**Kick-off: 3x magnifier for rifles with red-dot sights**

Owners of red-dot sights want to identify and hit targets at 200 m without giving up the bare dot at close range. We will build a small 3x telescope, without a reticle, that sits on the rail behind the dot sight, flips aside and comes off quickly. Plan for 6,000 a year.

**Optics.** Upright image, 3x. Objective at least 25 mm clear, field at least 6 degrees, eye relief at least 50 mm, focus 2 dioptres each way. The user must be able to centre the dot, by at least 0.4 degrees each way, up and sideways.

**Fit.** MIL-STD-1913 rail: 21.2 mm wide with 45 degree bevels, cross slots 5.23 mm wide and 3 mm deep. The dot sights put their axis 37 mm above the rail's top; match it within 1 mm. The mount's foot may take 55 mm of rail. The optic may be 140 mm long at any focus setting and 52 mm across. Total mass 300 g.

**Handling.** One gloved hand flips it, with at most 30 N, and it catches by itself in both positions. Aside, its axis must be at least 35 mm from the dot's. It sets straight down on the rail and clamps without tools, with at most 80 N at the hand.

**Duty.** Recoil shocks of 800 g, which throw the optic forward; a 100 N sideways push at the optic's axis in either position; water jets to IPX6; -20 to +40 °C.

**Cost and maker.** Factory cost 120 euros at most. The maker is a precision turning and milling shop. It cannot grind glass, and the budget covers two moulds at most.

The designer's answer:

Recoil comes first. I allow 0.255 kg for everything that flips, so 800 g throws it forward with 0.255 × 800 × 9.81 = 2,000 N. With the mount's foot, say 0.35 kg, the rail must hold 2,750 N.

**Turning the image upright**

A Galilean telescope is the cheapest upright one, but its field shrinks with eye distance: roughly D / (M × (L + M × e)). Even a 45 mm objective, 60 mm long, with the eye 50 mm back, gives 45 / (3 × 210) = 0.071 rad, or 4.1 degrees. I need 6. A lens relay gives the field but not the length: a 70 mm objective, 60 mm for an f 15 relay at 1:1 and a 23 mm eyepiece already make 153 mm, against 140.

So I use a Schmidt-Pechan prism pair, which folds 61 mm of glass path into 16.2 mm and keeps entry and exit in line. The shop can't grind glass, so prisms and lenses are bought. The objective is 31 mm across, 28.5 mm clear, f 95. An 11 mm field stop gives 2 × atan(5.5 / 95) = 6.6 degrees. A fixed f -40 lens behind the stop lengthens the eye relief to an estimated 55 mm. The eyepiece pair, f 49 and f 53, works as about f 27, so one dioptre takes 27² / 1000 = 0.73 mm. On a 0.75 mm pitch thread that is about a turn per dioptre. I give the barrel 2.25 mm each way; a set screw in a groove ends the travel, and a greased O-ring, squeezed 15 per cent, holds the setting.

**Centring the dot**

I could tilt the whole telescope in its mount, but then the adjusting screws stand in the path of 2,000 N. Tilting only the prisms leaves them a cell of about 25 g. The cell has a ball nose of 15 mm radius in a 45 degree seat that faces rearward, so recoil drives it home, and a 15 N spring keeps it there. Two screws push on its round tail 17 mm behind the ball's centre; 0.3 mm of travel gives 0.3 / 17 = 1 degree of tilt, which I estimate moves the view half a degree. A 19 N spring presses the tail on to both screws. The three stand 120 degrees apart: one screw on the left, one at the upper right, the spring at the lower right. A key thus reaches both screws above the rail.

**Flipping with one hand**

A push-button latch needs its own plunger and a thumb on it. I let the hinge slide instead. The telescope's 30 mm neck is clamped in a two-part ring, and its lower half, the saddle, turns on a lengthwise shaft between two blocks of the base. A spring on the shaft pushes the saddle forward. A tapered screw in the front block enters a hole in the saddle's lug and wedges its foot down. Pull back 2 mm, and it is free to swing 90 degrees to the left, where a hook on the base stops it. A second tapered screw, in the saddle, then drops over the hook.

The spring (0.6 mm wire, 4.7 mm mean diameter, 7 coils) has a rate of 1.76 N/mm and gives 10.6 N latched and 14.1 N pulled. A 100 N push at the axis, 24.5 mm above the hinge, lifts the lug, 36 mm out, with 68 N. On a 12 degree taper with friction of 0.1 that drives the saddle back with 68 × tan 6.3° = 7.5 N, so at that friction the spring holds it.

The hinge lies 16 mm left of the sight line and 24.5 mm below it. Turned 90 degrees, the axis ends 16 + 24.5 = 40.5 mm aside.

I estimate 240 MPa in the hinge knuckles at 2,000 N. That is too near the yield of 6061-T6, so base and saddle are 7075-T6. The shaft is 42CrMo4, hardened and ground. Four M3 screws hold the ring cap: at 1.5 N m each pulls about 2.5 kN, and two faces at 0.1 friction hold 2 × 0.1 × 10 kN = 2 kN. That only just equals the recoil, but the body's flare stops any slip after 0.5 mm.

**Gripping the rail**

The fixed vee and the jaw each reach 1.23 mm under the rail's edge, so the jaw must open 2.5 mm for the mount to drop straight on. A thumb nut on an M4 thread would take three and a half turns; a cam lever does it in one throw. Its cam lifts 4.7 mm, and the jaw opens about 4.1 mm after the springs below have relaxed.

The cam's corner stands 0.2 mm above its shut flat, so the lever locks past centre. A bare bolt, 4.5 mm thick and 44 mm between pin and nut, has a stiffness of 76 kN/mm; 0.2 mm would ask 15 kN of it. Ten disc springs in five nested pairs bring this down to about 620 N shut and 820 N over the corner. The jaw floats on the bolt and pulls on two 45 degree bevels, one under the rail and one on top of the base, which draws the base down on the rail.

The bolt lies 2.15 mm deep in a rail slot, its upper part in a groove of the base, and so works as a key: 2,750 N over 16 mm × 2 mm is about 86 MPa of bearing pressure.

**Making it for 120 euros**

Saddle, cap and jaw each have one basic section, and the base's blocks and hook fit in one outline, so all four are sawn from extrusion and milled only where they must be. Body, bell, barrel, cell and rings are turned from 6061-T6 and anodised. The two moulds go where machining would cost most: the steel lever, with its drafted fork, cam and grips, is metal injection moulded, and the EPDM armour is compression moulded. The thrust pad under the cam is bent from sheet and case-hardened; a 5052 side plate locates it. Cap, plate, guide and stop screws, clips, O-rings, discs, pin and nut are standard.

The clamp goes together first, then the saddle with its own 6 degree gate screw, the shaft and the front lock screw. Prisms, eyepiece and objective are loaded into cell, barrel and bell on the bench. The cell enters the body from the rear, followed by bias spring, plug, armour and alignment screws, then cell spring, field stop and negative lens. Eyepiece and bell close the body, dry nitrogen goes in by the stop screw's hole, and that is sealed last. The optic is then clamped in the ring.

**What holds and what falls short**

The model that follows is still 25 to 35 g too heavy, and that holds up its release.

- Magnification, eye relief and focus: 3.04x, 55 mm and -2.6 to +3.5 dioptres by calculation; to be tested. Clear objective 28.5 mm against 25 and field 6.6 degrees against 6: met. At the field's edge only 45 to 65 per cent of the light passes, the price of small prisms.
- Centring: about 0.5 degrees, to be tested. The screws' clips bear only about 0.7 N m on the key, so they must not be forced.
- Axis height 37.2 mm, for 37 ± 1: met. Foot 48 mm long, of 55 allowed: met, though the lever's tail runs 16 mm further back beside the rail.
- Optic 123.3 mm long with the eyepiece fully out, and 46 mm across, within 140 and 52: met.
- Mass: missed. I estimate 325 to 335 g. A plain bore would leave the body's wall 5.7 mm thick around the cell, so it is turned out there to leave 2 mm, which saves 13 g. Recoil allows that: the wall keeps 226 mm² of section, against 168 mm² in the neck. A second pocket in the saddle's foot, beside the pad on which it stands, saves nearly 4 g, and the saddle's waist still sees only about 21 MPa at 2,000 N. The rest would have to come out of base, bell and lenses, which has still to be worked out. Or would the buyer accept what remains above 300 g?
- Swing: met, 40.5 mm against 35. The saddle's foot then stands upright 9 mm left of the dot's axis, and its lug comes within about 4 mm sideways, some 10 mm above the axis, so they hide part of the view. That stays open: the hinge would have to move further left, unless the buyer agrees to it.
- Flip force: about 20 N greased, to be tested. Pulled high up on a dry hinge it could pass 30 N. The shaft therefore gets a bonded dry-lubricant film, 5 to 10 µm thick, which takes at most 0.02 mm of the 0.04 mm in its fit; the hinge has to be tested without grease too.
- Catching by itself in both positions: to be tested. Only the spring keeps the catch in, and a rearward jolt of about 4 g, 10.6 N on 0.255 kg, starts to lift it. The taper is sure to seat it again only if the saddle slides back less than 1.3 mm in line, or 1.6 mm aside, which has still to be worked out for the rifle's rebound.
- Straight on to the rail: met on nominal sizes, but with only 0.17 mm of side play between the fixed lip and the end blocks. The tolerances of mount and rail must be added up against it. Closing force: 48 to 65 N estimated, to be tested.
- Recoil: to be tested. At the full 800 g I expect the mouths of the hinge bores to yield locally and bed in. Longer bearings or steel bushes must prevent that before release. The base also has an unloaded 0.4 mm wall under the jaw springs' pockets.
- 100 N push: at a friction of 0.1 the catch holds by calculation in both positions. In line, half the friction gives 68 × tan 9.1° = 10.9 N, over the spring's 10.6 N, so the front screw needs a slimmer taper too. Aside, the axis stands 16 mm above the hinge and the second screw bears on an arm of 8.8 mm, so on a 12 degree taper 182 N would drive the saddle back with 20 N, against the spring's 10.6 N. That screw therefore tapers 6 degrees, which leaves 182 × tan 0.3° = 1 N, or 10 N at half the friction, but takes up less play and lets go less freely; to be tested in both positions.
- IPX6 and temperature: to be tested. O-rings or sealant close every opening.
- Cost: not costed. Extrusions, bought glass and standard parts serve it, but parts, tools and shop hours must be priced at 6,000 a year against the 120 euros. Two moulds: met.

design.py (build123d, millimetres) builds the pieces and their assembly, and ends with product, the parts list, where each made piece names the folder of its shop programs. Its other words: bodies: what moves as one, the first standing still; joins: how the copies of a body hold; joints: a tree, each at 0 in the pose drawn; after: joints that move first; holds_by: the pair that keeps a setting, or hand, or load; stops: copies that meet at the end of a range; followers: pushed along until they touch; springs: their two ends; order: each copy with the way it comes from, and how far; show: about six seconds of the product at work; stands: false if it is held, hung or bolted down; mounted: what a wall, door or bench holds; yearly: how many are made in a year; spec: the ratings, loads, sizes and flows of such a product; turn: leaves its place by turning. Part 1 of 2:

FILE: design.py
"""3x prism magnifier on a flip-to-side mount with a quick-release rail clamp."""
from math import copysign, cos, radians, sin, sqrt, tan

from build123d import *


# Base: x runs back along the rail, y across it from its middle, z up from the underside
BASE_L, FRONT_BLOCK, RING_L, PULL = 48, 9.5, 28, 2
REAR_BLOCK = FRONT_BLOCK + RING_L + PULL
NEAR, FAR, FAR_FOOT, FAR_WALL, BASE_H, AXIS_Z = -14, 23, 21.3, 12, 17.5, 43
FLOOR = 11.5  # under the saddle
RAIL_GAUGE = (19, 2.74)  # MIL-STD-1913 rail, 21.2 wide: its 45 degree bevels pass through the corners of this rectangle
VEE_HALF, ROOF, VEE_Z, LIP = sum(RAIL_GAUGE) / 2, 6.2, 3, 1.5
RAIL_TOP, LEDGE_Y = VEE_Z + 2.8, 6.4  # the far ledge sits on the top of the MIL-STD-1913 rail
ROOF_HALF = VEE_HALF - (ROOF - VEE_Z)
WINDOW, BEVEL = 8.3, 2.5  # the jaw's upper lip draws the base down by this bevel
HINGE_Y, HINGE_Z, KNUCKLE_R, PIVOT_D = -16, 18.5, 4, 4
LOCK_Y, LOCK_Z, GUIDE_Y, GUIDE_Z = 20, 9.2, 18, 3.7
END_SINK, PIVOT_SINK = 4.2, 5.4
LABEL_Y, LABEL_Z, LABEL_L, LABEL_W, LABEL_DEPTH = 6.8, 14, 30.4, 5, 0.3
DIMPLE_X, DIMPLE_Z, DIMPLE_D, DIMPLE_DEPTH = 8.5, 9.5, 6, 1

# Side plate and thrust pad
PLATE_T, PLATE_END, PLATE_LOW, PLATE_H, PLATE_HOLE = 1.5, 0.8, 9.5, 13.4, 1.8
NOTCH_X, NOTCH_W, NOTCH_H = BASE_L / 2, 16.6, 10.4
PLATE_SCREWS = [(BASE_L / 2 + dx, 4.2) for dx in (-20, 20)]
PLATE_OUTLINE = [(PLATE_END, 0, 0.8), (NOTCH_X - NOTCH_W / 2, 0), (NOTCH_X - NOTCH_W / 2, NOTCH_H), (NOTCH_X + NOTCH_W / 2, NOTCH_H), (NOTCH_X + NOTCH_W / 2, 0),
                 (BASE_L - PLATE_END, 0, 0.8), (BASE_L - PLATE_END, PLATE_LOW, 1.5), (39.5, 10.2, 14), (33, PLATE_H, 0.8),
                 (10, PLATE_H, 0.8), (5.5, 10.4, 8), (PLATE_END, PLATE_LOW, 1.5)]
PAD_T, PAD_W, PAD_Z, PAD_H, PAD_LEDGE, PAD_HOLE = 0.8, NOTCH_W - 0.4, 0.1, 10.1, 5.2, 4.8
PAD_BEND = 1.5 * PAD_T  # the tightest bend that this steel takes

# Lever, about its pin. The greased cam's corner stands 0.2 above the shut flat, so the lever closes past centre.
BOLT_X, BOLT_Z = 21.5, 5.9
CAM_SHUT, CAM_OPEN, CAM_LEAN, CAM_R = 9.5, 4.8, 5, 2.5
PIN_Y, CAM_LIFT = NEAR - PAD_T - CAM_SHUT, CAM_SHUT - CAM_OPEN
LEVER_H, FORK_W, LEVER_DRAFT, PIN_D, PIN_HOLE, LEVER_HOLE = 8.2, 4.6, 0.5, 2, 1.98, 2.1
LEVER_BACK = [(0.5, -4.6, 14), (9.6, -4, 0.5), (10.2, -3.2, 0.5), (14.7, -3, 3)]
LEVER_BELLY = [(17, 0.8, 1.5), (10.4, 0.9, 1.5), (10.2, 5.8, 4), (7.2, CAM_SHUT, 1.5)]
FORK_END = [(4, -8), (4, -3), (7.5, 2.5), (4.5, 12)]
TAIL_AT, TAIL_ANGLE, TAIL_L, TAIL_T, TAIL_TAPER = (23, -6.4), 5, 19, 4.5, 0.3
GRIPS, GRIP_PITCH, GRIP_R, GRIP_DEPTH = 10, 1.85, 0.6, 0.35

# Cross bolt and moving jaw. The jaw floats on the bolt, and bridges the rail's lower bevel and the base's upper one
BOLT_D, BOLT_HOLE, BOLT_NOSE, BOLT_EYE, BOLT_L = 4.5, 4.6, 1.2, 2.6, 53  # lies in a 5.23 mm MIL-STD-1913 slot
BOLT_THREAD = (4, 0.7, BOLT_L - 8, BOLT_L)
BOLT_OUT = [(BOLT_D, 0, BOLT_NOSE), (BOLT_D, BOLT_L - 15), (4, BOLT_L - 14.5), (4, BOLT_L - 0.5), (3, BOLT_L)]
JAW_PLAY, JAW_GAP, JAW_FLOAT, JAW_LIP, JAW_HOLE, JAW_BACK, JAW_H, JAW_STEP, NUT_ROOM = 0.1, 0.6, 0.25, 1.7, 5, 13.2, 11.2, 6.2, 12
JAW_X, JAW_L, JAW_FACE = FRONT_BLOCK + JAW_PLAY, RING_L + PULL - 2 * JAW_PLAY, WINDOW + JAW_GAP
DOG_D, DOG_L, DOG_SCREW_L, GUIDE_W, GUIDE_DEPTH = 2, 1.5, 10, 2.5, 2
GUIDE_SLOT = (GUIDE_Y - CAM_LIFT - JAW_PLAY - DOG_D / 2, GUIDE_Y + JAW_GAP + DOG_D / 2)
JAW_SPRINGS, JAW_SPRING_Z = [BOLT_X + dx for dx in (-7.5, 7.5)], 8.2
JAW_POCKET_D, BASE_POCKET, JAW_POCKET = 3.2, 9, 2.4
JAW_SPRING = dict(wire=0.35, outer=3, active_coils=17, free_length=20, fitted_length=BASE_POCKET + JAW_GAP + JAW_POCKET)
DISC_D, DISC_BORE, DISC_T, DISC_H, DISCS = 10, 4.2, 0.6, 0.74, 10  # five nested pairs, set to 620 N: the first bears on the jaw by its rim, the last on the nut by its bore
DISC_CONE = DISC_H - DISC_T

# Ring: y and z from the optical axis
TUBE_D, RING_R, RING_GAP, FLANGE_Y, FLANGE_Z, WAIST = 30, 17.6, 1.5, 22, 4.5, 13.5
RIB_HALF, RIB_Z, BADGE_L, BADGE_W, BADGE_R, BADGE_DEPTH = 5.8, 17.7, 24.4, 6.4, 1.6, 0.6
CAP_SEAT, CAP_BORE, CAP_HOLE = 4.2, 6, 3.4  # for standard socket heads
CAP_SCREWS = [(RING_L / 2 + dx, y) for dx in (-7.8, 7.8) for y in (-18.3, 18.3)]
PIVOT, FOOT = (HINGE_Y, HINGE_Z - AXIS_Z), FLOOR - AXIS_Z
PAD_Y, HEEL_RELIEF, HEEL_R = 1.5, 0.3, 1  # the foot stands on its far side only, and its heel clear of floor and side plate

# Stop for the swing: a hook of the base stands in the saddle's hollow. Aside, the hollow's near wall lies flat under its finger
HEEL, HOLLOW_X, HOLLOW_L, HOLLOW_W, HOLLOW_R = 4.2, 5, 17, 11.4, 2.6  # HEEL: from the pivot to that wall
FINGER_Y, THROAT_Y, POCKET_Y, HOOK_BACK = (HINGE_Y + dy for dy in (4.5, 8.1, 9.7, 14))
STEP_Z, FINGER_Z, HOOK_TOP = (HINGE_Z + dz for dz in (-3, HEEL, 7.9))
HOOK_X, HOOK_L, HOOK_BEVEL = FRONT_BLOCK + HOLLOW_X + HOLLOW_R + PULL, HOLLOW_L - 2 * HOLLOW_R - PULL, 1.3
HOLLOW, HOLLOW_DEPTH = (HOLLOW_X + HOLLOW_L / 2, HINGE_Y + HEEL + HOLLOW_W / 2), HOOK_TOP + 0.4 - FLOOR
LIGHTENING, LIGHTENING_W = (16.5, 8.75), 5.5  # a second pocket, clear of the lug and of the pad's seat on the floor

# Catches: two screws with tapered points, set until the saddle spring wedges them tight.
# One draws the lug down in line. The other rides on the hook's rear face, and drops over the finger's bevel when aside.
# It has the slimmer taper, so that a push on the optic hardly drives it out
POINT_D, POINT_ANGLE, POINT_L, LOCK_L, LOCK_SOCKET = 1.6, 12, 1.8, 10, (1.5, 1.6)
LOCK_REACH, GATE_REACH, LOCK_OFFSET = 1.3, 1.6, 0.1
GATE_POINT = (1.9, 6)  # diameter and angle
LUG_L, LUG_Y, LUG_H, TOE_T, LUG_RAMP, RAMP_ANGLE = 4, 18, 4.8, 3, 0.6, 30


def point_d(depth, d=POINT_D, angle=POINT_ANGLE):
    return d + 2 * depth * tan(radians(angle))


LOCK_OUT = [(POINT_D, 0), (point_d(POINT_L), POINT_L), (3, POINT_L + 0.3), (3, LOCK_L - 0.3), (2.4, LOCK_L)]
GATE_OUT = [(GATE_POINT[0], 0), (point_d(POINT_L, *GATE_POINT), POINT_L), *LOCK_OUT[2:]]
LOCK_THREAD = (3, 0.5, POINT_L, LOCK_L)
LOCK_HOLE = [(point_d(LOCK_REACH) + 2 * LOCK_OFFSET, 0), (1.7, 1.6), (1.7, 2.4)]
LOCK_AT = (LOCK_Y, LOCK_Z + LOCK_OFFSET - AXIS_Z)
GATE_OFF = point_d(GATE_REACH, *GATE_POINT) / 2 / sqrt(2) - HOOK_BEVEL / 2
GATE_AT = (HINGE_Y + HOOK_TOP - HINGE_Z + GATE_OFF, PIVOT[1] - (FINGER_Y - HINGE_Y - GATE_OFF))

# Pivot, greased over a bonded dry-lubricant film of 5 to 10 microns. It is screwed into the front block, and bears at both ends of the saddle, with the spring between them
JOURNAL_BORE, SPRING_SEAT, SPRING_L, RUNNING = 5.5, 6, 10, 0.04
SADDLE_SPRING = dict(wire=0.6, outer=5.3, active_coils=7, free_length=16, fitted_length=SPRING_L)
SHAFT_X, SHAFT_D, JOURNAL_D, SHAFT_STEP, SHAFT_SOCKET = 0.8, PIVOT_D - RUNNING, JOURNAL_BORE - RUNNING, 4.8, (1.5, 1.6)
SHAFT_L, SPRING_X = BASE_L - SHAFT_X, FRONT_BLOCK + SPRING_SEAT
SHAFT_BORE, JOURNAL_Z = SHAFT_L - SHAFT_STEP, SPRING_X + SPRING_L - SHAFT_X
SHAFT_THREAD, SHAFT_GROOVE = (3, 0.5, 0, SHAFT_STEP - 1.1), (2.3, SHAFT_STEP - 1.1, 1.1)
SHAFT_OUT = [(2.4, 0), (3, 0.3), (3, SHAFT_STEP), (SHAFT_D, SHAFT_STEP), (SHAFT_D, JOURNAL_Z),
             (JOURNAL_D - 0.4, JOURNAL_Z), (JOURNAL_D, JOURNAL_Z + 0.3), (JOURNAL_D, SHAFT_L - 0.3), (JOURNAL_D - 0.6, SHAFT_L)]

# Turned pieces: z runs back from each front face. Outlines are (diameter, z),
# grooves (diameter, z, width) and threads (diameter, pitch, from, to).
SEAL_W, SEAL_DEPTH, RELIEF_W, RELIEF, SLIDE, GLASS_PLAY, EDGE = 1.5, 0.75, 1.1, 0.2, 0.1, 0.05, 0.4
FINE, FINER = 0.75, 0.5

# Bell
BELL_X, BELL_D, BELL_L, HOOD = -21.5, 36.8, 26.5, 3
SCALLOPS, SCALLOP_R, SCALLOP_DEPTH = [120 * i - 18 for i in range(3)], 19, 3.2
BELL_OUT = [(34.4, 0), (BELL_D, 3.5), (BELL_D, BELL_L - 3), (32, BELL_L)]
APERTURE, MOUTH_D, OBJECTIVE_D, OBJECTIVE_EDGE = 28.5, 33, 31, 6
LENS_BORE, OBJECTIVE_SEAT, NECK_SEAT, NECK_THREAD = 9.5, 15, 17.5, 5.5
BELL_THREADS = [(MOUTH_D, FINE, HOOD, LENS_BORE - SEAL_W), (TUBE_D, FINE, NECK_SEAT + SEAL_W, NECK_SEAT + NECK_THREAD)]
BELL_FRONT = [(MOUTH_D + RELIEF, 0), (MOUTH_D + RELIEF, HOOD - 0.1), (MOUTH_D, HOOD), (MOUTH_D, LENS_BORE),
              (OBJECTIVE_D + GLASS_PLAY, LENS_BORE), (OBJECTIVE_D + GLASS_PLAY, OBJECTIVE_SEAT), (APERTURE, OBJECTIVE_SEAT)]
BELL_REAR = [(APERTURE, NECK_SEAT), (TUBE_D, NECK_SEAT), (TUBE_D, NECK_SEAT + NECK_THREAD), (TUBE_D + SLIDE, NECK_SEAT + NECK_THREAD + 0.1),
             (TUBE_D + SLIDE, BELL_L - 0.6), (TUBE_D + 0.6, BELL_L)]
BELL_GROOVES = [(MOUTH_D + RELIEF, LENS_BORE - SEAL_W, SEAL_W), (OBJECTIVE_D + 2 * SEAL_DEPTH, LENS_BORE + 2, SEAL_W), (TUBE_D + RELIEF, NECK_SEAT, SEAL_W)]

# Body
BODY_X, BODY_D, BODY_L, FLARE, ARMOUR_Z, ADJUST_Z, BARREL_D = BELL_X + NECK_SEAT, 38, 91.5, 42, 51, 68, 33
BODY_OUT = [(TUBE_D - 1, 0), (TUBE_D, 0.5), (TUBE_D, FLARE), (BODY_D, ARMOUR_Z), (BODY_D, BODY_L - 2), (BODY_D - 1.6, BODY_L)]
NECK_GROOVE = (TUBE_D - 2 * SEAL_DEPTH, NECK_THREAD + 0.3, SEAL_W)

# Optics: 3x, a field of 6.6 degrees and 55 mm of eye relief. The prisms fold 61.4 mm of BaK4; the image lies in the field stop, 5 mm behind them
PRISM_Z, IMAGE_Z, FIELD_D, NEGATIVE_Z, NEGATIVE_D, NEGATIVE_CLEAR, NEGATIVE_EDGE = 44, 65.2, 11, 70, 14, 12.8, 2.5
FOCUS_D, FOCUS, FOCUS_END, FOCUS_SEAL = 31, 2.25, 84.5, 89.3  # 3 dioptres each way
FOCUS_SEAL_DEPTH = 0.85  # a greased ring, squeezed 15 %

# Inside the body. A spring holds the cell's greased ball in a 45 degree seat, the way that recoil throws it
NECK_BORE, BAFFLE_Z, SEAT_D, BALL_Z, BALL_R, CELL_ROOM, STOP_Z = 26.2, 37, 19, 51, 15, 26.6, 71.6
SEAT = [(d, BALL_Z - BALL_R * sqrt(2) + d / 2) for d in (SEAT_D, CELL_ROOM)]
BODY_THREADS = [(TUBE_D, FINE, 0, NECK_GROOVE[1]), (FOCUS_D, FINE, STOP_Z + RELIEF_W, FOCUS_END)]
BODY_FRONT = [(NECK_BORE + EDGE, 0), (NECK_BORE, 0.2), (NECK_BORE, BAFFLE_Z), (SEAT_D, BAFFLE_Z)]
CELL_RELIEF = [(CELL_ROOM, 44.5), (34, 52), (34, 62), (CELL_ROOM, 62)]  # saves weight, and leaves a wall of 2
BODY_REAR = [*SEAT, *CELL_RELIEF, (CELL_ROOM, STOP_Z), (FOCUS_D, STOP_Z), (FOCUS_D, FOCUS_END), (BARREL_D + SLIDE, FOCUS_END), (BARREL_D + SLIDE, BODY_L)]
BODY_GROOVES = [(FOCUS_D + RELIEF, STOP_Z, RELIEF_W), (BARREL_D + 2 * FOCUS_SEAL_DEPTH, FOCUS_SEAL, SEAL_W)]

# The two alignment screws and the bias spring stand 120 degrees apart, so that a key reaches both screws over the rail.
# Windage is set first
ADJUST_ANGLES, BIAS_ANGLE, BIAS_Z = (0, 240), 120, 67
ADJUST_D, ADJUST_BORE, ADJUST_FLOOR, ADJUST_LEAD, ADJUST = 4, 6.5, 16.2, 0.6, 0.3  # tilts the cell 1 degree each way
PLUG_D, PLUG_R, PLUG_L, PLUG_BORE, PLUG_DEPTH, PLUG_SLOT = 7, 13.7, 5, 5.3, 3.6, 0.6
PLUG_THREAD = (PLUG_D, FINER, 0, PLUG_L)
PLUG_OUT = [(PLUG_D - 0.6, 0), (PLUG_D, 0.3), (PLUG_D, PLUG_L)]

# Schmidt-Pechan prisms: side views (y, z) from the entrance face. Mirror and roof ridge both lean 22.5 degrees
PRISM_W, PRISM_H, PRISM_R, PRISM_PLAY, PRISM_PEAK, FOLD, LEAN, PRISM_BEVEL = 14.4, 23.2, 6.5, 0.1, 6.5, 9.3, 22.5, 0.6
SHIM_T, SHIM_W, SHIM_ENDS, SHIM_RIM, SHIM_R = 0.3, 14.2, (-4, 12.6), 0.9, 5
AIR_GAP = SHIM_T * sqrt(2)
PRISM_L, RIDGE = PRISM_PEAK + FOLD + AIR_GAP, (-FOLD - AIR_GAP, PRISM_PEAK + AIR_GAP)
HALF_PENTA = [(-PRISM_PEAK, 0), *[(FOLD + (z - PRISM_PEAK) * tan(radians(LEAN)), z) for z in (0, PRISM_L - PRISM_BEVEL)],
              (PRISM_L - PRISM_BEVEL - PRISM_PEAK, PRISM_L - PRISM_BEVEL)]
ROOF_PRISM = [(-PRISM_H, PRISM_BEVEL), *[(z - RIDGE[1], z) for z in (PRISM_BEVEL, PRISM_L)], (-PRISM_H, PRISM_L)]
SHIM_OUTLINE = [(SHIM_W / 2 - inset, v, *r) for inset, v, *r in ((0, SHIM_ENDS[1], SHIM_R), (0, SHIM_ENDS[0]), (SHIM_RIM, SHIM_ENDS[0]),
                                                               (SHIM_RIM, SHIM_ENDS[1] - SHIM_RIM, SHIM_R - SHIM_RIM))]

# Prism cell, and the ring that clamps the prisms and forms its tail. A roll of the cell does not turn the view
CELL_D, CELL_BALL, CELL_NOSE, CELL_BORE, CELL_MOUTH, CELL_THREAD_L = 25.6, 11.5, 14.8, 13.4, 24, 3
CELL_FLOOR = PRISM_Z - BALL_Z + CELL_BALL
CELL_L, BALL_END, BALL_FACE = CELL_FLOOR + PRISM_L + CELL_THREAD_L, CELL_BALL - sqrt(BALL_R ** 2 - (CELL_D / 2) ** 2), 2 * sqrt(BALL_R ** 2 - CELL_BALL ** 2)
CELL_RECESS = CELL_FLOOR + PRISM_L - RELIEF_W
CELL_THREAD, CELL_GROOVE = (CELL_MOUTH, FINER, CELL_RECESS + RELIEF_W, CELL_L), (CELL_MOUTH + RELIEF, CELL_RECESS, RELIEF_W)
CELL_IN = [(CELL_NOSE, 0), (CELL_BORE, CELL_FLOOR), (CELL_BORE, CELL_RECESS), (CELL_MOUTH, CELL_RECESS), (CELL_MOUTH, CELL_L)]
TAIL_D, TAIL_BORE, TAIL_HOLE, TAIL_FLOOR, TAIL_END = 22, 20.2, 15.6, 1.5, 10.4
TAIL_THREAD = (CELL_MOUTH, FINER, 0, CELL_THREAD_L)
TAIL_OUT = [(CELL_MOUTH - 0.7, 0), (CELL_MOUTH, 0.35), (CELL_MOUTH, CELL_THREAD_L), (TAIL_D, CELL_THREAD_L), (TAIL_D, TAIL_END)]
TAIL_IN = [(TAIL_HOLE, 0), (TAIL_HOLE, TAIL_FLOOR), (TAIL_BORE, TAIL_FLOOR), (TAIL_BORE, TAIL_END)]

# Field stop: it carries the negative lens and seats the cell's spring. The cell ring clamps lens and stop on the body's step
SNOUT_D, SPIGOT, STOP_FLANGE = 15.7, 0.4, 0.8
STOP_STEP, NEGATIVE_SEAT = STOP_Z - IMAGE_Z, NEGATIVE_Z - IMAGE_Z
STOP_L, CELL_SPRING_Z = STOP_STEP + STOP_FLANGE, PRISM_Z + PRISM_L + TAIL_FLOOR
STOP_OUT = [(SNOUT_D - 1, 0), (SNOUT_D, 0.8), *[(d, STOP_STEP - SPIGOT) for d in (SNOUT_D, CELL_ROOM - SLIDE)], (CELL_ROOM - SLIDE, STOP_STEP),
            (FOCUS_D - 1, STOP_STEP), (FOCUS_D - 1, STOP_L)]
STOP_IN = [(FIELD_D, 0), (FIELD_D, 0.3), (NEGATIVE_CLEAR, 1.5), (NEGATIVE_CLEAR, NEGATIVE_SEAT), *[(NEGATIVE_D + GLASS_PLAY, z) for z in (NEGATIVE_SEAT, STOP_L)]]
CELL_SPRING = dict(wire=1.2, outer=18.6, active_coils=3, free_length=21, fitted_length=STOP_Z - SPIGOT - CELL_SPRING_Z)  # 15 N
BIAS_SPRING = dict(wire=0.7, outer=5, active_coils=4, free_length=8.8, fitted_length=PLUG_R + PLUG_DEPTH - TAIL_D / 2)  # 19 N

# Eyepiece
BARREL_Z, BARREL_L, BARREL_BORE, BARREL_MOUTH, BARREL_RELIEF, FOCUS_THREAD = 77.5, 26, 26, 29, 21, 3
EYE_D, FIELD_SEAT, FIELD_EDGE, SPACER_L, EYE_EDGE, FOCUS_SCREW_D = 28, 10.5, 5, 2.5, 4.2, 2
EYE_SEAT, SPACER_D = FIELD_SEAT + FIELD_EDGE + SPACER_L, EYE_D - GLASS_PLAY
FOCUS_GROOVE = (28, FOCUS_THREAD, 2 * FOCUS + FOCUS_SCREW_D)
SHOULDER, FOCUS_SCREW_Z = FOCUS_THREAD + FOCUS_GROOVE[2], BARREL_Z + FOCUS_THREAD + FOCUS_GROOVE[2] / 2
BARREL_THREADS = [(FOCUS_D, FINE, 0, FOCUS_THREAD), (BARREL_MOUTH, FINER, BARREL_RELIEF + RELIEF_W, BARREL_L)]
BARREL_OUT = [(FOCUS_D - 1, 0), (FOCUS_D, 0.5), (FOCUS_D, SHOULDER), (BARREL_D - EDGE, SHOULDER), (BARREL_D, SHOULDER + EDGE),
              (BARREL_D, BARREL_L - EDGE), (BARREL_D - 2 * EDGE, BARREL_L)]

BARREL_IN = [(BARREL_BORE, 0), (BARREL_BORE, FIELD_SEAT), (EYE_D + GLASS_PLAY, FIELD_SEAT), (EYE_D + GLASS_PLAY, BARREL_RELIEF),
             (BARREL_MOUTH, BARREL_RELIEF), (BARREL_MOUTH, BARREL_L)]
BARREL_GROOVES = [(EYE_D + 2 * SEAL_DEPTH, EYE_SEAT + 0.6, SEAL_W), (BARREL_MOUTH + RELIEF, BARREL_RELIEF, RELIEF_W)]

# Threaded rings: diameter, pitch, and the bore from the notched face
NOTCH, NOTCH_DEPTH, NOTCH_ANGLE = 1.5, 1, -111
OBJECTIVE_RING = (MOUTH_D, FINE, [(30, 0), (30, 3), (APERTURE, 3), (APERTURE, 5.5)])
CELL_RING = (FOCUS_D, FINE, [(NEGATIVE_CLEAR, 0), (NEGATIVE_CLEAR, 2.5)])
EYE_RING = (BARREL_MOUTH, FINER, [(BARREL_BORE, 0), (BARREL_BORE, 3)])

# Alignment screw: z from its tip. Its head stops on the body going in, and its clip on a flat seat coming out
ADJUSTER_L, HEAD_D, HEAD_Z, SOCKET, TIP_D = 10.4, ADJUST_BORE - SLIDE, ADJUST_FLOOR + ADJUST - TAIL_D / 2, (3, 2.3), 3.3
CLIP_D, CLIP_T, CLIP_SLOT = 6, 0.6, 0.65  # DIN 6799 2.3

CLIP_SEAT, CLIP_FLAT, CLIP_CORNER = CELL_ROOM / 2 + 0.1, CLIP_D + 0.8, 3.5  # a flat in the body's bore, open to the rear
CLIP_SEAT_Z, CLIP_GROOVE = ADJUST_Z - CLIP_FLAT / 2, (2.3, CLIP_SEAT - ADJUST - CLIP_SLOT - TAIL_D / 2, CLIP_SLOT)
ADJUSTER_GROOVES = [CLIP_GROOVE, (3.3, HEAD_Z - RELIEF_W, RELIEF_W), (ADJUST_BORE - 2 * SEAL_DEPTH, HEAD_Z + 0.4, SEAL_W)]
ADJUSTER_THREAD = (ADJUST_D, FINER, sum(CLIP_GROOVE[1:]), ADJUSTER_GROOVES[1][1])
ADJUSTER_OUT = [(TIP_D - 0.3, 0), (TIP_D, 0.15), (TIP_D, ADJUSTER_THREAD[2]), (ADJUST_D, ADJUSTER_THREAD[2] + 0.35), (ADJUST_D, HEAD_Z), (HEAD_D, HEAD_Z),
                (HEAD_D, ADJUSTER_L - EDGE), (HEAD_D - 2 * EDGE, ADJUSTER_L)]

# Armour: z from its front face
ARMOUR_R, ARMOUR_L, ARMOUR_SLOPE, ARMOUR_END_R = 21.2, BODY_L - ARMOUR_Z, 35, 19.6
ARMOUR_INSIDE = [(d, z - ARMOUR_Z) for d, z in BODY_OUT[3:]]
SPINE_W, SPINE_H, BANDS, BAND_W, BAND_DEPTH, BAND_END = 8, 0.4, (7, 29), 3.4, 0.4, 18.4
BOSS_X, BOSS_HALF, BOSS_FOOT = 23, 6.2, 33
BOSS = [(1.6, 20.1, 20.5), (8.5, BOSS_X, 21.1), (30.5, BOSS_X, 21.1), (39.5, 19.9, 19.3)]  # z, height of the flat, radius at its foot
RECESS_Z, RECESS_L, RECESS_W, RECESS_R, RECESS_DEPTH = 19.5, 19.5, 7.4, 3, 1
ARMOUR_HOLES = [*[(7, a, ADJUST_Z - ARMOUR_Z) for a in ADJUST_ANGLES], (2.5, 90, FOCUS_SCREW_Z - ARMOUR_Z)]  # diameter, angle, z

UP = (Align.CENTER, Align.CENTER, Align.MIN)
DOWN = (Align.CENTER, Align.CENTER, Align.MAX)
CUT = Mode.SUBTRACT


def outline(corners):
    """A face through corners (u, v), or (u, v, radius) where they are rounded."""
    with BuildSketch() as s:
        Polygon(*[c[:2] for c in corners], align=None)
        for u, v, r in (c for c in corners if len(c) == 3):
            fillet(near(s, u, v), r)
    return s.sketch


def both_sides(corners):
    return corners + [(-u, *rest) for u, *rest in corners[::-1]]


def near(sketch, u, v):
    return sketch.vertices().sort_by_distance((u, v, 0))[0]


def half_section(outside, inside=None):
    """The face that revolves about Z into a turned piece."""
    inside = inside or [(0, outside[0][1]), (0, outside[-1][1])]
    return Plane.XZ * outline([(d / 2, *rest) for d, *rest in outside + inside[::-1]])


def inner_groove(d, z, w):
    return half_section([(d, z), (d, z + w)])


def outer_groove(d, z, w):
    return half_section([(d + 10, z), (d + 10, z + w)], [(d, z), (d, z + w)])


def pilot(af, depth):
    """Diameter and depth of the hole that a hex socket is broached in."""
    return af + 0.05, depth + 0.7


def broached(af, depth):
    """A hex socket with its pilot hole, down from z = 0."""
    with BuildPart() as p:
        with BuildSketch():
            RegularPolygon(af / 2, 6, major_radius=False)
        extrude(amount=-depth)
        Cylinder(pilot(af, depth)[0] / 2, pilot(af, depth)[1], align=DOWN)
    return p.part


def radial(angle, r, z):
    """A plane at radius r that faces away from the Z axis."""
    return Plane(Rot(0, 0, angle) * Pos(r, 0, z) * Rot(0, 90, 0))


# ---------------------------------------------------------------- mount

def base_section():
    with BuildSketch() as s:
        add(outline([(NEAR, 0, 0.5), (LIP - VEE_HALF, 0, 0.5), (LIP - VEE_HALF, VEE_Z - LIP), (-VEE_HALF, VEE_Z), (-ROOF_HALF, ROOF),
                     (LEDGE_Y - ROOF + RAIL_TOP, ROOF), (LEDGE_Y, RAIL_TOP), (FAR_WALL, RAIL_TOP), (FAR_WALL, 0), (FAR_FOOT, 0, 2.8),
                     (FAR_FOOT, 5.3, 3), (FAR, 8, 3), (FAR, BASE_H, 3.5), (NEAR, BASE_H)]))
        with Locations((HINGE_Y, HINGE_Z)):
            Circle(KNUCKLE_R)
        fillet(near(s, HINGE_Y + KNUCKLE_R, BASE_H), 7)
        fillet(near(s, NEAR, HINGE_Z - KNUCKLE_R), 2)
    return s.sketch


def hook_section():
    return outline([(POCKET_Y, FLOOR), (HOOK_BACK, FLOOR), (HOOK_BACK, HOOK_TOP, 3), (FINGER_Y + HOOK_BEVEL, HOOK_TOP), (FINGER_Y, HOOK_TOP - HOOK_BEVEL),
                    (FINGER_Y, FINGER_Z), (THROAT_Y, FINGER_Z, 1), (THROAT_Y, STEP_Z), (POCKET_Y, STEP_Z)])


def make_base():
    with BuildPart() as p:
        extrude(Plane.YZ * base_section(), BASE_L)
        # room for the saddle, and the window for the jaw
        room = [(-30, FLOOR), (WINDOW - BEVEL, FLOOR), (WINDOW, FLOOR - BEVEL), (WINDOW, -1), (30, -1), (30, 30), (-30, 30)]
        extrude(Plane.YZ.offset(FRONT_BLOCK) * outline(room), RING_L + PULL, mode=CUT)
        extrude(Plane.YZ.offset(HOOK_X) * hook_section(), HOOK_L)
        with BuildSketch(Plane.YZ):
            with Locations((LABEL_Y, LABEL_Z)):
                SlotOverall(LABEL_L, LABEL_W)
        extrude(amount=LABEL_DEPTH, mode=CUT)
        with Locations(Plane((0, HINGE_Y, HINGE_Z), z_dir=(-1, 0, 0))):
            CounterSinkHole(1.5, PIVOT_SINK / 2, FRONT_BLOCK, 90)
        with Locations(*[Plane((0, y, z), z_dir=(-1, 0, 0)) for y, z in ((LOCK_Y, LOCK_Z), (GUIDE_Y, GUIDE_Z))], Plane((BASE_L, GUIDE_Y, GUIDE_Z), z_dir=(1, 0, 0))):
            CounterSinkHole(1.5, END_SINK / 2, FRONT_BLOCK + 1, 90)
        with Locations(Plane((BASE_L, HINGE_Y, HINGE_Z), z_dir=(1, 0, 0))):
            CounterBoreHole(PIVOT_D / 2, JOURNAL_BORE / 2, BASE_L - REAR_BLOCK, SHAFT_BORE)
        with Locations(Plane.XZ.offset(-NEAR)):
            with Locations((BOLT_X, BOLT_Z)):
                Hole(BOLT_HOLE / 2, FAR - NEAR)
            with Locations(*PLATE_SCREWS):
                Hole(0.8, 7)
            with Locations((DIMPLE_X, DIMPLE_Z)):
                Hole(DIMPLE_D / 2, DIMPLE_DEPTH)
        with Locations(*[Plane((x, WINDOW, JAW_SPRING_Z), z_dir=(0, 1, 0)) for x in JAW_SPRINGS]):
            Hole(JAW_POCKET_D / 2, BASE_POCKET)
    return p.part


def saddle_section(bore=TUBE_D, foot=FOOT):
    with BuildSketch() as s:
        shoulder = -FLANGE_Z - (FLANGE_Y - WAIST) * tan(radians(40))
        add(outline([(-FLANGE_Y, -RING_GAP, 0.4), (-FLANGE_Y, -FLANGE_Z, 2), (-WAIST, shoulder, 12),
                     (-WAIST, FOOT + HEEL_RELIEF), (PAD_Y, FOOT + HEEL_RELIEF), (PAD_Y, foot), (LUG_Y, foot), (LUG_Y, FOOT - LUG_H, 0.5), (FAR, FOOT - LUG_H, 1.5),
                     (FAR, FOOT + TOE_T, 2), (WAIST, FOOT + TOE_T, 2), (WAIST, shoulder, 12), (FLANGE_Y, -FLANGE_Z, 2), (FLANGE_Y, -RING_GAP, 0.4)]))
        with Locations(PIVOT):
            Circle(KNUCKLE_R)
        fillet(near(s, -WAIST, PIVOT[1] + KNUCKLE_R), 2.5)
        fillet(near(s, -WAIST, PIVOT[1] - KNUCKLE_R), HEEL_R)
        Circle(bore / 2, mode=CUT)
    return s.sketch


def make_saddle():
    y, z = PIVOT
    with BuildPart() as p:
        extrude(Plane.YZ * saddle_section(), RING_L)
        with Locations((LUG_L, FAR_WALL, FOOT)):
            Box(RING_L, FAR, LUG_H + 1, align=(Align.MIN, Align.MIN, Align.MAX), mode=CUT)
        with Locations(Plane((RING_L, y, z), z_dir=(1, 0, 0))):
            CounterBoreHole(PIVOT_D / 2, JOURNAL_BORE / 2, RING_L - SPRING_SEAT, RING_L)
        # the lug's ramp and tapered hole
        ramp = [(0, FOOT - LUG_H), (LUG_RAMP, FOOT - LUG_H), (0, FOOT - LUG_H + LUG_RAMP / tan(radians(RAMP_ANGLE)))]
        extrude(Plane.XZ * outline(ramp), FAR, both=True, mode=CUT)
        revolve(Plane((0, *LOCK_AT), z_dir=(1, 0, 0)) * half_section(LOCK_HOLE), Axis((0, *LOCK_AT), (1, 0, 0)), mode=CUT)
        with Locations(*[(u, v, -RING_GAP) for u, v in CAP_SCREWS]):
            Hole(1.5, 10)
        with BuildSketch(Plane.XY.offset(FOOT)):
            with Locations(HOLLOW):
                RectangleRounded(HOLLOW_L, HOLLOW_W, HOLLOW_R)
            with Locations(LIGHTENING):
                RectangleRounded(HOLLOW_L, LIGHTENING_W, HOLLOW_R)
        extrude(amount=HOLLOW_DEPTH, mode=CUT)
        with Locations(Plane((RING_L, *GATE_AT), z_dir=(1, 0, 0))):
            Hole(LOCK_THREAD[0] / 2, RING_L - HOLLOW_X - HOLLOW_L + 1)
    return p.part


def cap_section(bore=TUBE_D):
    with BuildSketch() as s:
        Circle(RING_R)
        add(outline([(-FLANGE_Y, 0), (FLANGE_Y, 0), (FLANGE_Y, FLANGE_Z - 0.2, 1.6), (13, 8.6), (-13, 8.6), (-FLANGE_Y, FLANGE_Z - 0.2, 1.6)]))
        add(outline([(-10, 14), (10, 14), (RIB_HALF, RIB_Z, 0.5), (-RIB_HALF, RIB_Z, 0.5)]))
        for side in (-1, 1):
            fillet(near(s, side * 16, 7), 5)
        with Locations((0, RING_GAP)):
            Rectangle(3 * FLANGE_Y, 2 * RING_R, align=(Align.CENTER, Align.MAX), mode=CUT)
        Circle(bore / 2, mode=CUT)
    return s.sketch


def make_cap():
    with BuildPart() as p:
        extrude(Plane.YZ * cap_section(), RING_L)
        with Locations(*[(u, v, RIB_Z) for u, v in CAP_SCREWS]):
            CounterBoreHole(CAP_HOLE / 2, CAP_BORE / 2, RIB_Z - CAP_SEAT, RIB_Z)
        with BuildSketch(Plane.XY.offset(RIB_Z)):
            with Locations((RING_L / 2, 0)):
                RectangleRounded(BADGE_L, BADGE_W, BADGE_R)
        extrude(amount=-BADGE_DEPTH, mode=CUT)
    return p.part


def jaw_section():
    lip_z = FLOOR - BEVEL - JAW_GAP + JAW_FLOAT
    return outline([(VEE_HALF - LIP, 0, 0.5), (FAR_FOOT, 0, 2.8), (FAR_FOOT, JAW_STEP, 0.5), (JAW_BACK, JAW_STEP), (JAW_BACK, JAW_H, 0.5),
                    (JAW_FACE - JAW_LIP, JAW_H, 0.4), (JAW_FACE - JAW_LIP, lip_z + JAW_LIP), (JAW_FACE, lip_z),
                    (JAW_FACE, VEE_Z + VEE_HALF - JAW_FACE + 2 * JAW_FLOAT), (VEE_HALF + JAW_FLOAT, VEE_Z + JAW_FLOAT), (VEE_HALF - LIP, VEE_Z - LIP)])


def make_jaw():
    with BuildPart() as p:
        extrude(Plane.YZ * jaw_section(), JAW_L)
        with Locations((BOLT_X - JAW_X, JAW_BACK, BOLT_Z)):
            Box(NUT_ROOM, FAR, 2 * JAW_H, align=(Align.CENTER, Align.MIN, Align.CENTER), mode=CUT)
        with Locations(Plane.XZ.offset(-JAW_FACE)):
            with Locations((BOLT_X - JAW_X, BOLT_Z)):
                Hole(JAW_HOLE / 2, FAR)
            with Locations(*[(x - JAW_X, JAW_SPRING_Z) for x in JAW_SPRINGS]):
                Hole(JAW_POCKET_D / 2, JAW_POCKET)
        with BuildSketch(Plane.YZ, Plane.YZ.offset(JAW_L)):
            with Locations((sum(GUIDE_SLOT) / 2, GUIDE_Z)):
                SlotOverall(GUIDE_SLOT[1] - GUIDE_SLOT[0], GUIDE_W)
        extrude(amount=GUIDE_DEPTH, both=True, mode=CUT)
    return p.part


def make_side_plate():
    with BuildPart() as p:
        extrude(outline(PLATE_OUTLINE), PLATE_T)
        with Locations(*PLATE_SCREWS):
            Hole(PLATE_HOLE / 2)
    return p.part


def make_pad():
    """Lies on z = 0, with the bolt's hole on the origin and the ledge standing up."""
    low = PAD_Z - BOLT_Z
    with BuildPart() as p:
        angle = [(low + PAD_H, 0), (low + PAD_H, PAD_T), (low + PAD_T, PAD_T, PAD_BEND), (low + PAD_T, PAD_LEDGE), (low, PAD_LEDGE), (low, 0, PAD_BEND + PAD_T)]
        extrude(Plane.YZ.offset(NOTCH_X - BOLT_X) * outline(angle), PAD_W / 2, both=True)
        Hole(PAD_HOLE / 2)
    return p.part


def tail(along, aside):
    a = radians(TAIL_ANGLE)
    return TAIL_AT[0] + along * cos(a) - aside * sin(a), TAIL_AT[1] + along * sin(a) + aside * cos(a)


def open_flat(y):
    """The flat on which the open lever rests."""
    return y * tan(radians(CAM_LEAN)) - CAM_OPEN / cos(radians(CAM_LEAN)), y


def fork(reach=8):
    """The slot for the bolt's head, drafted toward its mouth."""
    end, lean = max(x for x, _ in FORK_END), tan(radians(LEVER_DRAFT / 2))
    with BuildPart() as p:
        extrude(outline([(-reach, FORK_END[0][1]), *FORK_END, (-reach, FORK_END[-1][1])]), LEVER_H, both=True)
        top = [(x, FORK_W / 2 + (end - x) * lean) for x in (-reach, 2 * end)]
        extrude(Plane.XZ * outline(top + [(x, -z) for x, z in top[::-1]]), 20, both=True, mode=Mode.INTERSECT)
        fillet([e for e in p.edges() if e.bounding_box().min.X > 0 and abs(e.center().Z) > FORK_W / 4], 0.5)
    return p.part


def lever_blank():
    half = TAIL_T / 2
    with BuildPart() as p:
        grip_end = [(*tail(-3.8, -half), 8), (*tail(TAIL_L, -half), EDGE), (*tail(TAIL_L, half), EDGE), (*tail(-2.2, half), 4)]
        extrude(outline([(*open_flat(CAM_SHUT), CAM_R), (*open_flat(-1.7), 0.5), *LEVER_BACK, *grip_end, *LEVER_BELLY]), LEVER_H / 2)
        draft(p.faces().sort_by(Axis.Z)[1:-1], Plane.XY, LEVER_DRAFT)
        grip = Plane(Pos(*TAIL_AT) * Rot(0, 0, TAIL_ANGLE))
        with BuildSketch(grip * Plane.XZ.location):
            Polygon((0, LEVER_H / 2), (2 * TAIL_L, LEVER_H / 2 - 2 * TAIL_TAPER), (2 * TAIL_L, LEVER_H), (0, LEVER_H), align=None)
            with Locations(*[(s, LEVER_H / 2 - TAIL_TAPER * s / TAIL_L + GRIP_R - GRIP_DEPTH / 2) for s in (i * GRIP_PITCH + GRIP_R for i in range(GRIPS))]):
                Circle(GRIP_R)
        extrude(amount=TAIL_T, both=True, mode=CUT)
        with BuildSketch(grip):
            with Locations((GRIP_R + (GRIPS - 1) * GRIP_PITCH / 2, 0)), GridLocations(GRIP_PITCH, TAIL_T + 2 * (GRIP_R - GRIP_DEPTH), GRIPS, 2):
                Circle(GRIP_R)
        extrude(amount=LEVER_H, taper=-LEVER_DRAFT, mode=CUT)
        add(fork(), mode=CUT)
        mirror(about=Plane.XY)
    return p.part


def make_lever():
    with BuildPart() as p:
        add(lever_blank())
        Hole(LEVER_HOLE / 2)
    return p.part


def make_cross_bolt():
    with BuildPart() as p:
        revolve(half_section(BOLT_OUT), Axis.Z)
        with Locations(radial(90, 0, BOLT_EYE)):
            Hole(PIN_HOLE / 2)
    return p.part


def make_pivot_shaft():
    with BuildPart() as p:
        revolve(half_section(SHAFT_OUT), Axis.Z)
        revolve(outer_groove(*SHAFT_GROOVE), Axis.Z, mode=CUT)
        add(broached(*SHAFT_SOCKET), rotation=(180, 0, 0), mode=CUT)
    return p.part


def make_lock_screw(outside=LOCK_OUT):
    with BuildPart() as p:
        revolve(half_section(outside), Axis.Z)
        add(Pos(0, 0, LOCK_L) * broached(*LOCK_SOCKET), mode=CUT)
    return p.part

def make_gate_screw():
    return make_lock_screw(GATE_OUT)


def make_spring(wire, outer, fitted_length, **_):
    with BuildPart() as p:
        Cylinder(outer / 2, fitted_length, align=UP)
        Hole(outer / 2 - wire)
    return p.part


def make_saddle_spring():
    return make_spring(**SADDLE_SPRING)


def make_jaw_spring():
    return make_spring(**JAW_SPRING)


def make_cell_spring():
    return make_spring(**CELL_SPRING)


def make_bias_spring():
    return make_spring(**BIAS_SPRING)

# ---------------------------------------------------------------- optic: +X is the windage side, +Y is down

def make_bell():
    with BuildPart() as p:
        revolve(half_section(BELL_OUT, BELL_FRONT + BELL_REAR), Axis.Z)
        for groove in BELL_GROOVES:
            revolve(inner_groove(*groove), Axis.Z, mode=CUT)
        with Locations(*[radial(a, 10, SCALLOP_DEPTH - SCALLOP_R) for a in SCALLOPS]):
            Cylinder(SCALLOP_R, 10, align=UP, mode=CUT)
    return p.part


def make_body():
    with BuildPart() as p:
        revolve(half_section(BODY_OUT, BODY_FRONT + BODY_REAR), Axis.Z)
        revolve(outer_groove(*NECK_GROOVE), Axis.Z, mode=CUT)
        for groove in BODY_GROOVES:
            revolve(inner_groove(*groove), Axis.Z, mode=CUT)
        with BuildSketch(*[Plane.XY.offset(CLIP_SEAT_Z).rotated((0, 0, a)) for a in ADJUST_ANGLES]):
            with Locations((CLIP_SEAT - CLIP_CORNER, 0)):
                SlotCenterToCenter(CLIP_FLAT, 2 * CLIP_CORNER, rotation=90)
        extrude(amount=STOP_Z - CLIP_SEAT_Z, mode=CUT)
        with Locations(*[radial(a, BODY_D / 2, ADJUST_Z) for a in ADJUST_ANGLES]):
            CounterBoreHole(ADJUST_D / 2, ADJUST_BORE / 2, BODY_D / 2 - ADJUST_FLOOR, 10)
            CounterSinkHole(ADJUST_BORE / 2, ADJUST_BORE / 2 + ADJUST_LEAD * tan(radians(30)), 1, 60)
        with Locations(radial(BIAS_ANGLE, BODY_D / 2, BIAS_Z)):
            Hole(PLUG_D / 2, 10)
        with Locations(radial(90, BODY_D / 2, FOCUS_SCREW_Z)):
            Hole(FOCUS_SCREW_D / 2, 4.5)
    return p.part


def make_cell():
    with BuildPart() as p:
        with BuildSketch(Plane.XZ):
            with BuildLine():
                RadiusArc((BALL_FACE / 2, 0), (CELL_D / 2, BALL_END), -BALL_R)
                Polyline((CELL_D / 2, BALL_END), (CELL_D / 2, CELL_L), *[(d / 2, z) for d, z in CELL_IN[::-1]], (BALL_FACE / 2, 0))
            make_face()
        revolve(axis=Axis.Z)
        revolve(inner_groove(*CELL_GROOVE), Axis.Z, mode=CUT)
        with BuildSketch(Plane.XY.offset(CELL_FLOOR)):
            RectangleRounded(PRISM_W + PRISM_PLAY, PRISM_H + PRISM_PLAY, PRISM_R)
        extrude(amount=PRISM_L, mode=CUT)
    return p.part


def make_prism_ring():
    with BuildPart() as p:
        revolve(half_section(TAIL_OUT, TAIL_IN), Axis.Z)
        with Locations((0, 0, TAIL_END)):
            Box(CELL_MOUTH, NOTCH, NOTCH_DEPTH, align=DOWN, mode=CUT)
    return p.part


def make_field_stop():
    with BuildPart() as p:
        revolve(half_section(STOP_OUT, STOP_IN), Axis.Z)
    return p.part


def make_plug():
    with BuildPart() as p:
        revolve(half_section(PLUG_OUT), Axis.Z)
        Hole(PLUG_BORE / 2, PLUG_DEPTH)
        with Locations((0, 0, PLUG_L)):
            Box(2 * PLUG_D, NOTCH, PLUG_SLOT, align=DOWN, mode=CUT)
    return p.part


def make_barrel():
    with BuildPart() as p:
        revolve(half_section(BARREL_OUT, BARREL_IN), Axis.Z)
        revolve(outer_groove(*FOCUS_GROOVE), Axis.Z, mode=CUT)
        for groove in BARREL_GROOVES:
            revolve(inner_groove(*groove), Axis.Z, mode=CUT)
    return p.part


def ring_outside(d, pitch, bore):
    length = bore[-1][1]
    return [(d, 0), (d, length - 0.7 * pitch), (d - 1.4 * pitch, length)]


def make_ring(d, pitch, bore):
    with BuildPart() as p:
        revolve(half_section(ring_outside(d, pitch, bore), bore), Axis.Z)
        Box(d + 2, NOTCH, NOTCH_DEPTH, align=UP, mode=CUT)
    return p.part


def make_objective_ring():
    return make_ring(*OBJECTIVE_RING)


def make_cell_ring():
    return make_ring(*CELL_RING)


def make_eye_ring():
    return make_ring(*EYE_RING)


def make_spacer():
    with BuildPart() as p:
        Cylinder(SPACER_D / 2, SPACER_L, align=UP)
        Hole(BARREL_BORE / 2)
    return p.part


def make_adjuster():
    with BuildPart() as p:
        revolve(half_section(ADJUSTER_OUT), Axis.Z)
        for groove in ADJUSTER_GROOVES:
            revolve(outer_groove(*groove), Axis.Z, mode=CUT)
        add(Pos(0, 0, ADJUSTER_L) * broached(*SOCKET), mode=CUT)
    return p.part


def make_shim():
    """A U that touches the prisms only outside the beam."""
    with BuildPart() as p:
        extrude(outline(both_sides(SHIM_OUTLINE)), SHIM_T, dir=(0, 0, 1))
    return p.part


def armour_skin(r):
    return Plane.XZ * outline([(0, 0), (r, 0, 1.6), (r, ARMOUR_SLOPE, 3), (ARMOUR_END_R, ARMOUR_L, 0.8), (0, ARMOUR_L)])


def make_armour(holes=ARMOUR_HOLES):
    with BuildPart() as spines:
        revolve(armour_skin(ARMOUR_R + SPINE_H), Axis.Z)
        Box(SPINE_W, 3 * ARMOUR_R, 3 * ARMOUR_L, mode=Mode.INTERSECT)
    with BuildPart() as bands:
        r = ARMOUR_R - BAND_DEPTH
        for z in BANDS:
            revolve(Plane.XZ * outline([(r, z + EDGE), (r, z + BAND_W - EDGE), (r + 1, z + BAND_W + EDGE), (r + 1, z - EDGE)]), Axis.Z)
        Box(2 * BAND_END, 3 * ARMOUR_R, 3 * ARMOUR_L, mode=Mode.INTERSECT)
    with BuildPart() as bosses:
        for z, x, r in BOSS:
            foot = Vector(r, 0).rotate(Axis.Z, BOSS_FOOT)
            with BuildSketch(Plane.XY.offset(z)):
                Polygon(*both_sides([(foot.X, -foot.Y), (x + 0.1, -BOSS_HALF), (x + 0.1, BOSS_HALF), (foot.X, foot.Y)]), align=None)
        loft(ruled=True)
    with BuildPart() as p:
        revolve(armour_skin(ARMOUR_R), Axis.Z)
        add(bands.part, mode=CUT)
        add([spines.part, bosses.part])
        flats = [(BOSS[0][1], -1), *[(x, z) for z, x, _ in BOSS], (BOSS[-1][1], ARMOUR_L + 1)]
        extrude(Plane.XZ * outline(both_sides(flats)), BOSS_X, both=True, mode=Mode.INTERSECT)
        with BuildSketch(*[radial(a, BOSS_X, RECESS_Z) for a in (0, 180)]):
            RectangleRounded(RECESS_L, RECESS_W, RECESS_R)
        extrude(amount=-RECESS_DEPTH, mode=CUT)
        revolve(half_section(ARMOUR_INSIDE), Axis.Z, mode=CUT)
        for d, angle, z in holes:
            with Locations(radial(angle, BOSS_X, z)):
                Hole(d / 2, 6)
    return p.part


# ---------------------------------------------------------------- bought parts

def make_lens(d, clear, edge, front_r, back_r=None):
    """Flat lands at z = 0 and z = edge, and faces within the clear diameter that are convex if their radius is positive."""
    with BuildPart() as p:
        with BuildSketch(Plane.XZ):
            with BuildLine():
                Polyline((clear / 2, 0), (d / 2, 0), (d / 2, edge), (clear / 2, edge))
                poles = []
                for z, r, way in ((0, front_r, -1), (edge, back_r, 1)):
                    poles.append((0, z + way * (r - copysign(sqrt(r ** 2 - clear ** 2 / 4), r)) if r else z))
                    TangentArc(poles[-1], (clear / 2, z), tangent=(1, 0)) if r else Line(poles[-1], (clear / 2, z))
                Line(*poles)
            make_face()
        revolve(axis=Axis.Z)
    return p.part


def make_prism(side_view):
    """side_view: (y, z) corners. The long edges are ground round."""
    with BuildPart() as p:
        with BuildSketch():
            RectangleRounded(PRISM_W, PRISM_H, PRISM_R)
        extrude(amount=PRISM_L)
        extrude(Plane.YZ * outline(side_view), PRISM_W, both=True, mode=Mode.INTERSECT)
    return p.part


def make_roof_prism():
    """Two faces at right angles meet in the ridge."""
    ridge = Plane((0, *RIDGE), x_dir=(1, 0, 0), z_dir=(0, -sin(radians(LEAN)), cos(radians(LEAN))))
    with BuildPart() as p:
        add(make_prism(ROOF_PRISM))
        extrude(ridge * outline([(0, 0), (PRISM_H, PRISM_H), (-PRISM_H, PRISM_H)]), PRISM_H, both=True, mode=Mode.INTERSECT)
    return p.part


def hex_socket(af, depth, z=0):
    return extrude(Plane.XY.offset(z) * RegularPolygon(af / 2, 6, major_radius=False), -depth)


def make_cap_screw():
    socket = hex_socket(2.5, 1.6, 3)
    with BuildPart() as p:
        revolve(half_section([(2.3, -10), (3, -9.65), (3, 0), (5.5, 0), (5.5, 2.7), (5, 3)]), Axis.Z)
        add(socket, mode=CUT)
    return p.part


def make_set_screw(d, length, af, dog=0):
    socket = hex_socket(af, d / 2)
    point = [(DOG_D, -length), (DOG_D, dog - length), (d, dog - length + 0.3)] if dog else [(0.76 * d, -length), (d, 0.12 * d - length)]
    with BuildPart() as p:
        revolve(half_section(point + [(d, -0.2), (d - 0.4, 0)]), Axis.Z)
        add(socket, mode=CUT)
    return p.part


def make_plate_screw():
    with BuildPart() as p:
        revolve(Plane.XZ * outline([(0, -4), (0.8, -4), (0.8, 0), (1.6, 0), (1.6, 1.3, 0.8), (0, 1.3)]), Axis.Z)
        with Locations((0, 0, 1.3)):
            for angle in (0, 90):
                Box(1.6, 0.45, 0.8, rotation=(0, 0, angle), align=DOWN, mode=CUT)
    return p.part


def make_lock_nut():
    with BuildPart() as p:
        with BuildSketch():
            RegularPolygon(3.5, 6, major_radius=False)
        extrude(amount=3.2)
        Cylinder(3.3, 5, align=UP)
        Hole(2)
    return p.part


def make_disc_spring():
    with BuildPart() as p:
        revolve(half_section([(DISC_D, 0), (DISC_D, DISC_T)], [(DISC_BORE, DISC_CONE), (DISC_BORE, DISC_H)]), Axis.Z)
    return p.part


def make_clip():
    with BuildPart() as p:
        with BuildSketch():
            Circle(CLIP_D / 2)
            Circle(CLIP_GROOVE[0] / 2, mode=CUT)
            Rectangle(CLIP_D, 0.85 * CLIP_GROOVE[0], align=(Align.MIN, Align.CENTER), mode=CUT)
        extrude(amount=CLIP_T)
    return p.part


def make_pin(length):
    with BuildPart() as p:
        Cylinder(PIN_D / 2, length, align=UP)
        chamfer(p.edges().filter_by(GeomType.CIRCLE), 0.2)
    return p.part


def make_o_ring(bore):
    with BuildPart() as p:
        Torus(bore / 2 + 0.5, 0.5)
    return p.part


def optic(x, turn=0):
    """On the optical axis at x, with Z toward the eye."""
    return Plane((x, 0, AXIS_Z), x_dir=(0, -1, 0), z_dir=(1, 0, 0)).location * Rot(0, 0, turn)


def facing(point, way, x_dir=None):
    return Plane(point, x_dir=x_dir, z_dir=way).location


def outward(angle, r=1):
    """The direction of radial(angle) in the product, r long."""
    return 0, -r * cos(radians(angle)), -r * sin(radians(angle))


def spot(z, angle=0, r=0):
    """A point of the body, in the product."""
    return list(Vector(BODY_X + z, 0, AXIS_Z) + Vector(outward(angle, r)))


def middle(groove):
    return groove[1] + groove[2] / 2


def thread(male, d, pitch, start, end):
    return {"male": male, "d": d, "pitch": pitch, "from": [0, 0, start], "to": [0, 0, end]}


CELL_X, PRISM_X, BARREL_X, ADJUST_X = BODY_X + BALL_Z - CELL_BALL, BODY_X + PRISM_Z, BODY_X + BARREL_Z, BODY_X + ADJUST_Z
LENS_X, NUT_Y = BELL_X + OBJECTIVE_SEAT - OBJECTIVE_EDGE, JAW_BACK + DISCS * (DISC_T + DISC_CONE / 2)
FRONT, BACK, LEFT, RIGHT, TOP, BOTTOM = (-1, 0, 0), (1, 0, 0), (0, -1, 0), (0, 1, 0), (0, 0, 1), (0, 0, -1)

if __name__ == "__main__":
    dog_screw, cap_screw, plate_screw = make_set_screw(3, DOG_SCREW_L, 1.5, DOG_L), make_cap_screw(), make_plate_screw()
    jaw_spring, disc_spring = make_jaw_spring(), make_disc_spring()
    adjuster, screw_seal, screw_clip = make_adjuster(), make_o_ring(5), make_clip()
    adjusters = [optic(ADJUST_X) * radial(a, TAIL_D / 2, 0).location for a in ADJUST_ANGLES]
    discs = [(JAW_BACK + i * DISC_T + i // 2 * DISC_CONE + i // 2 % 2 * DISC_H, LEFT if i // 2 % 2 else RIGHT) for i in range(DISCS)]
    assembly = Compound(children=[
        Location() * make_base(),  # Base-1
        Plane.XZ.offset(-NEAR).location * make_side_plate(),  # Side plate-1
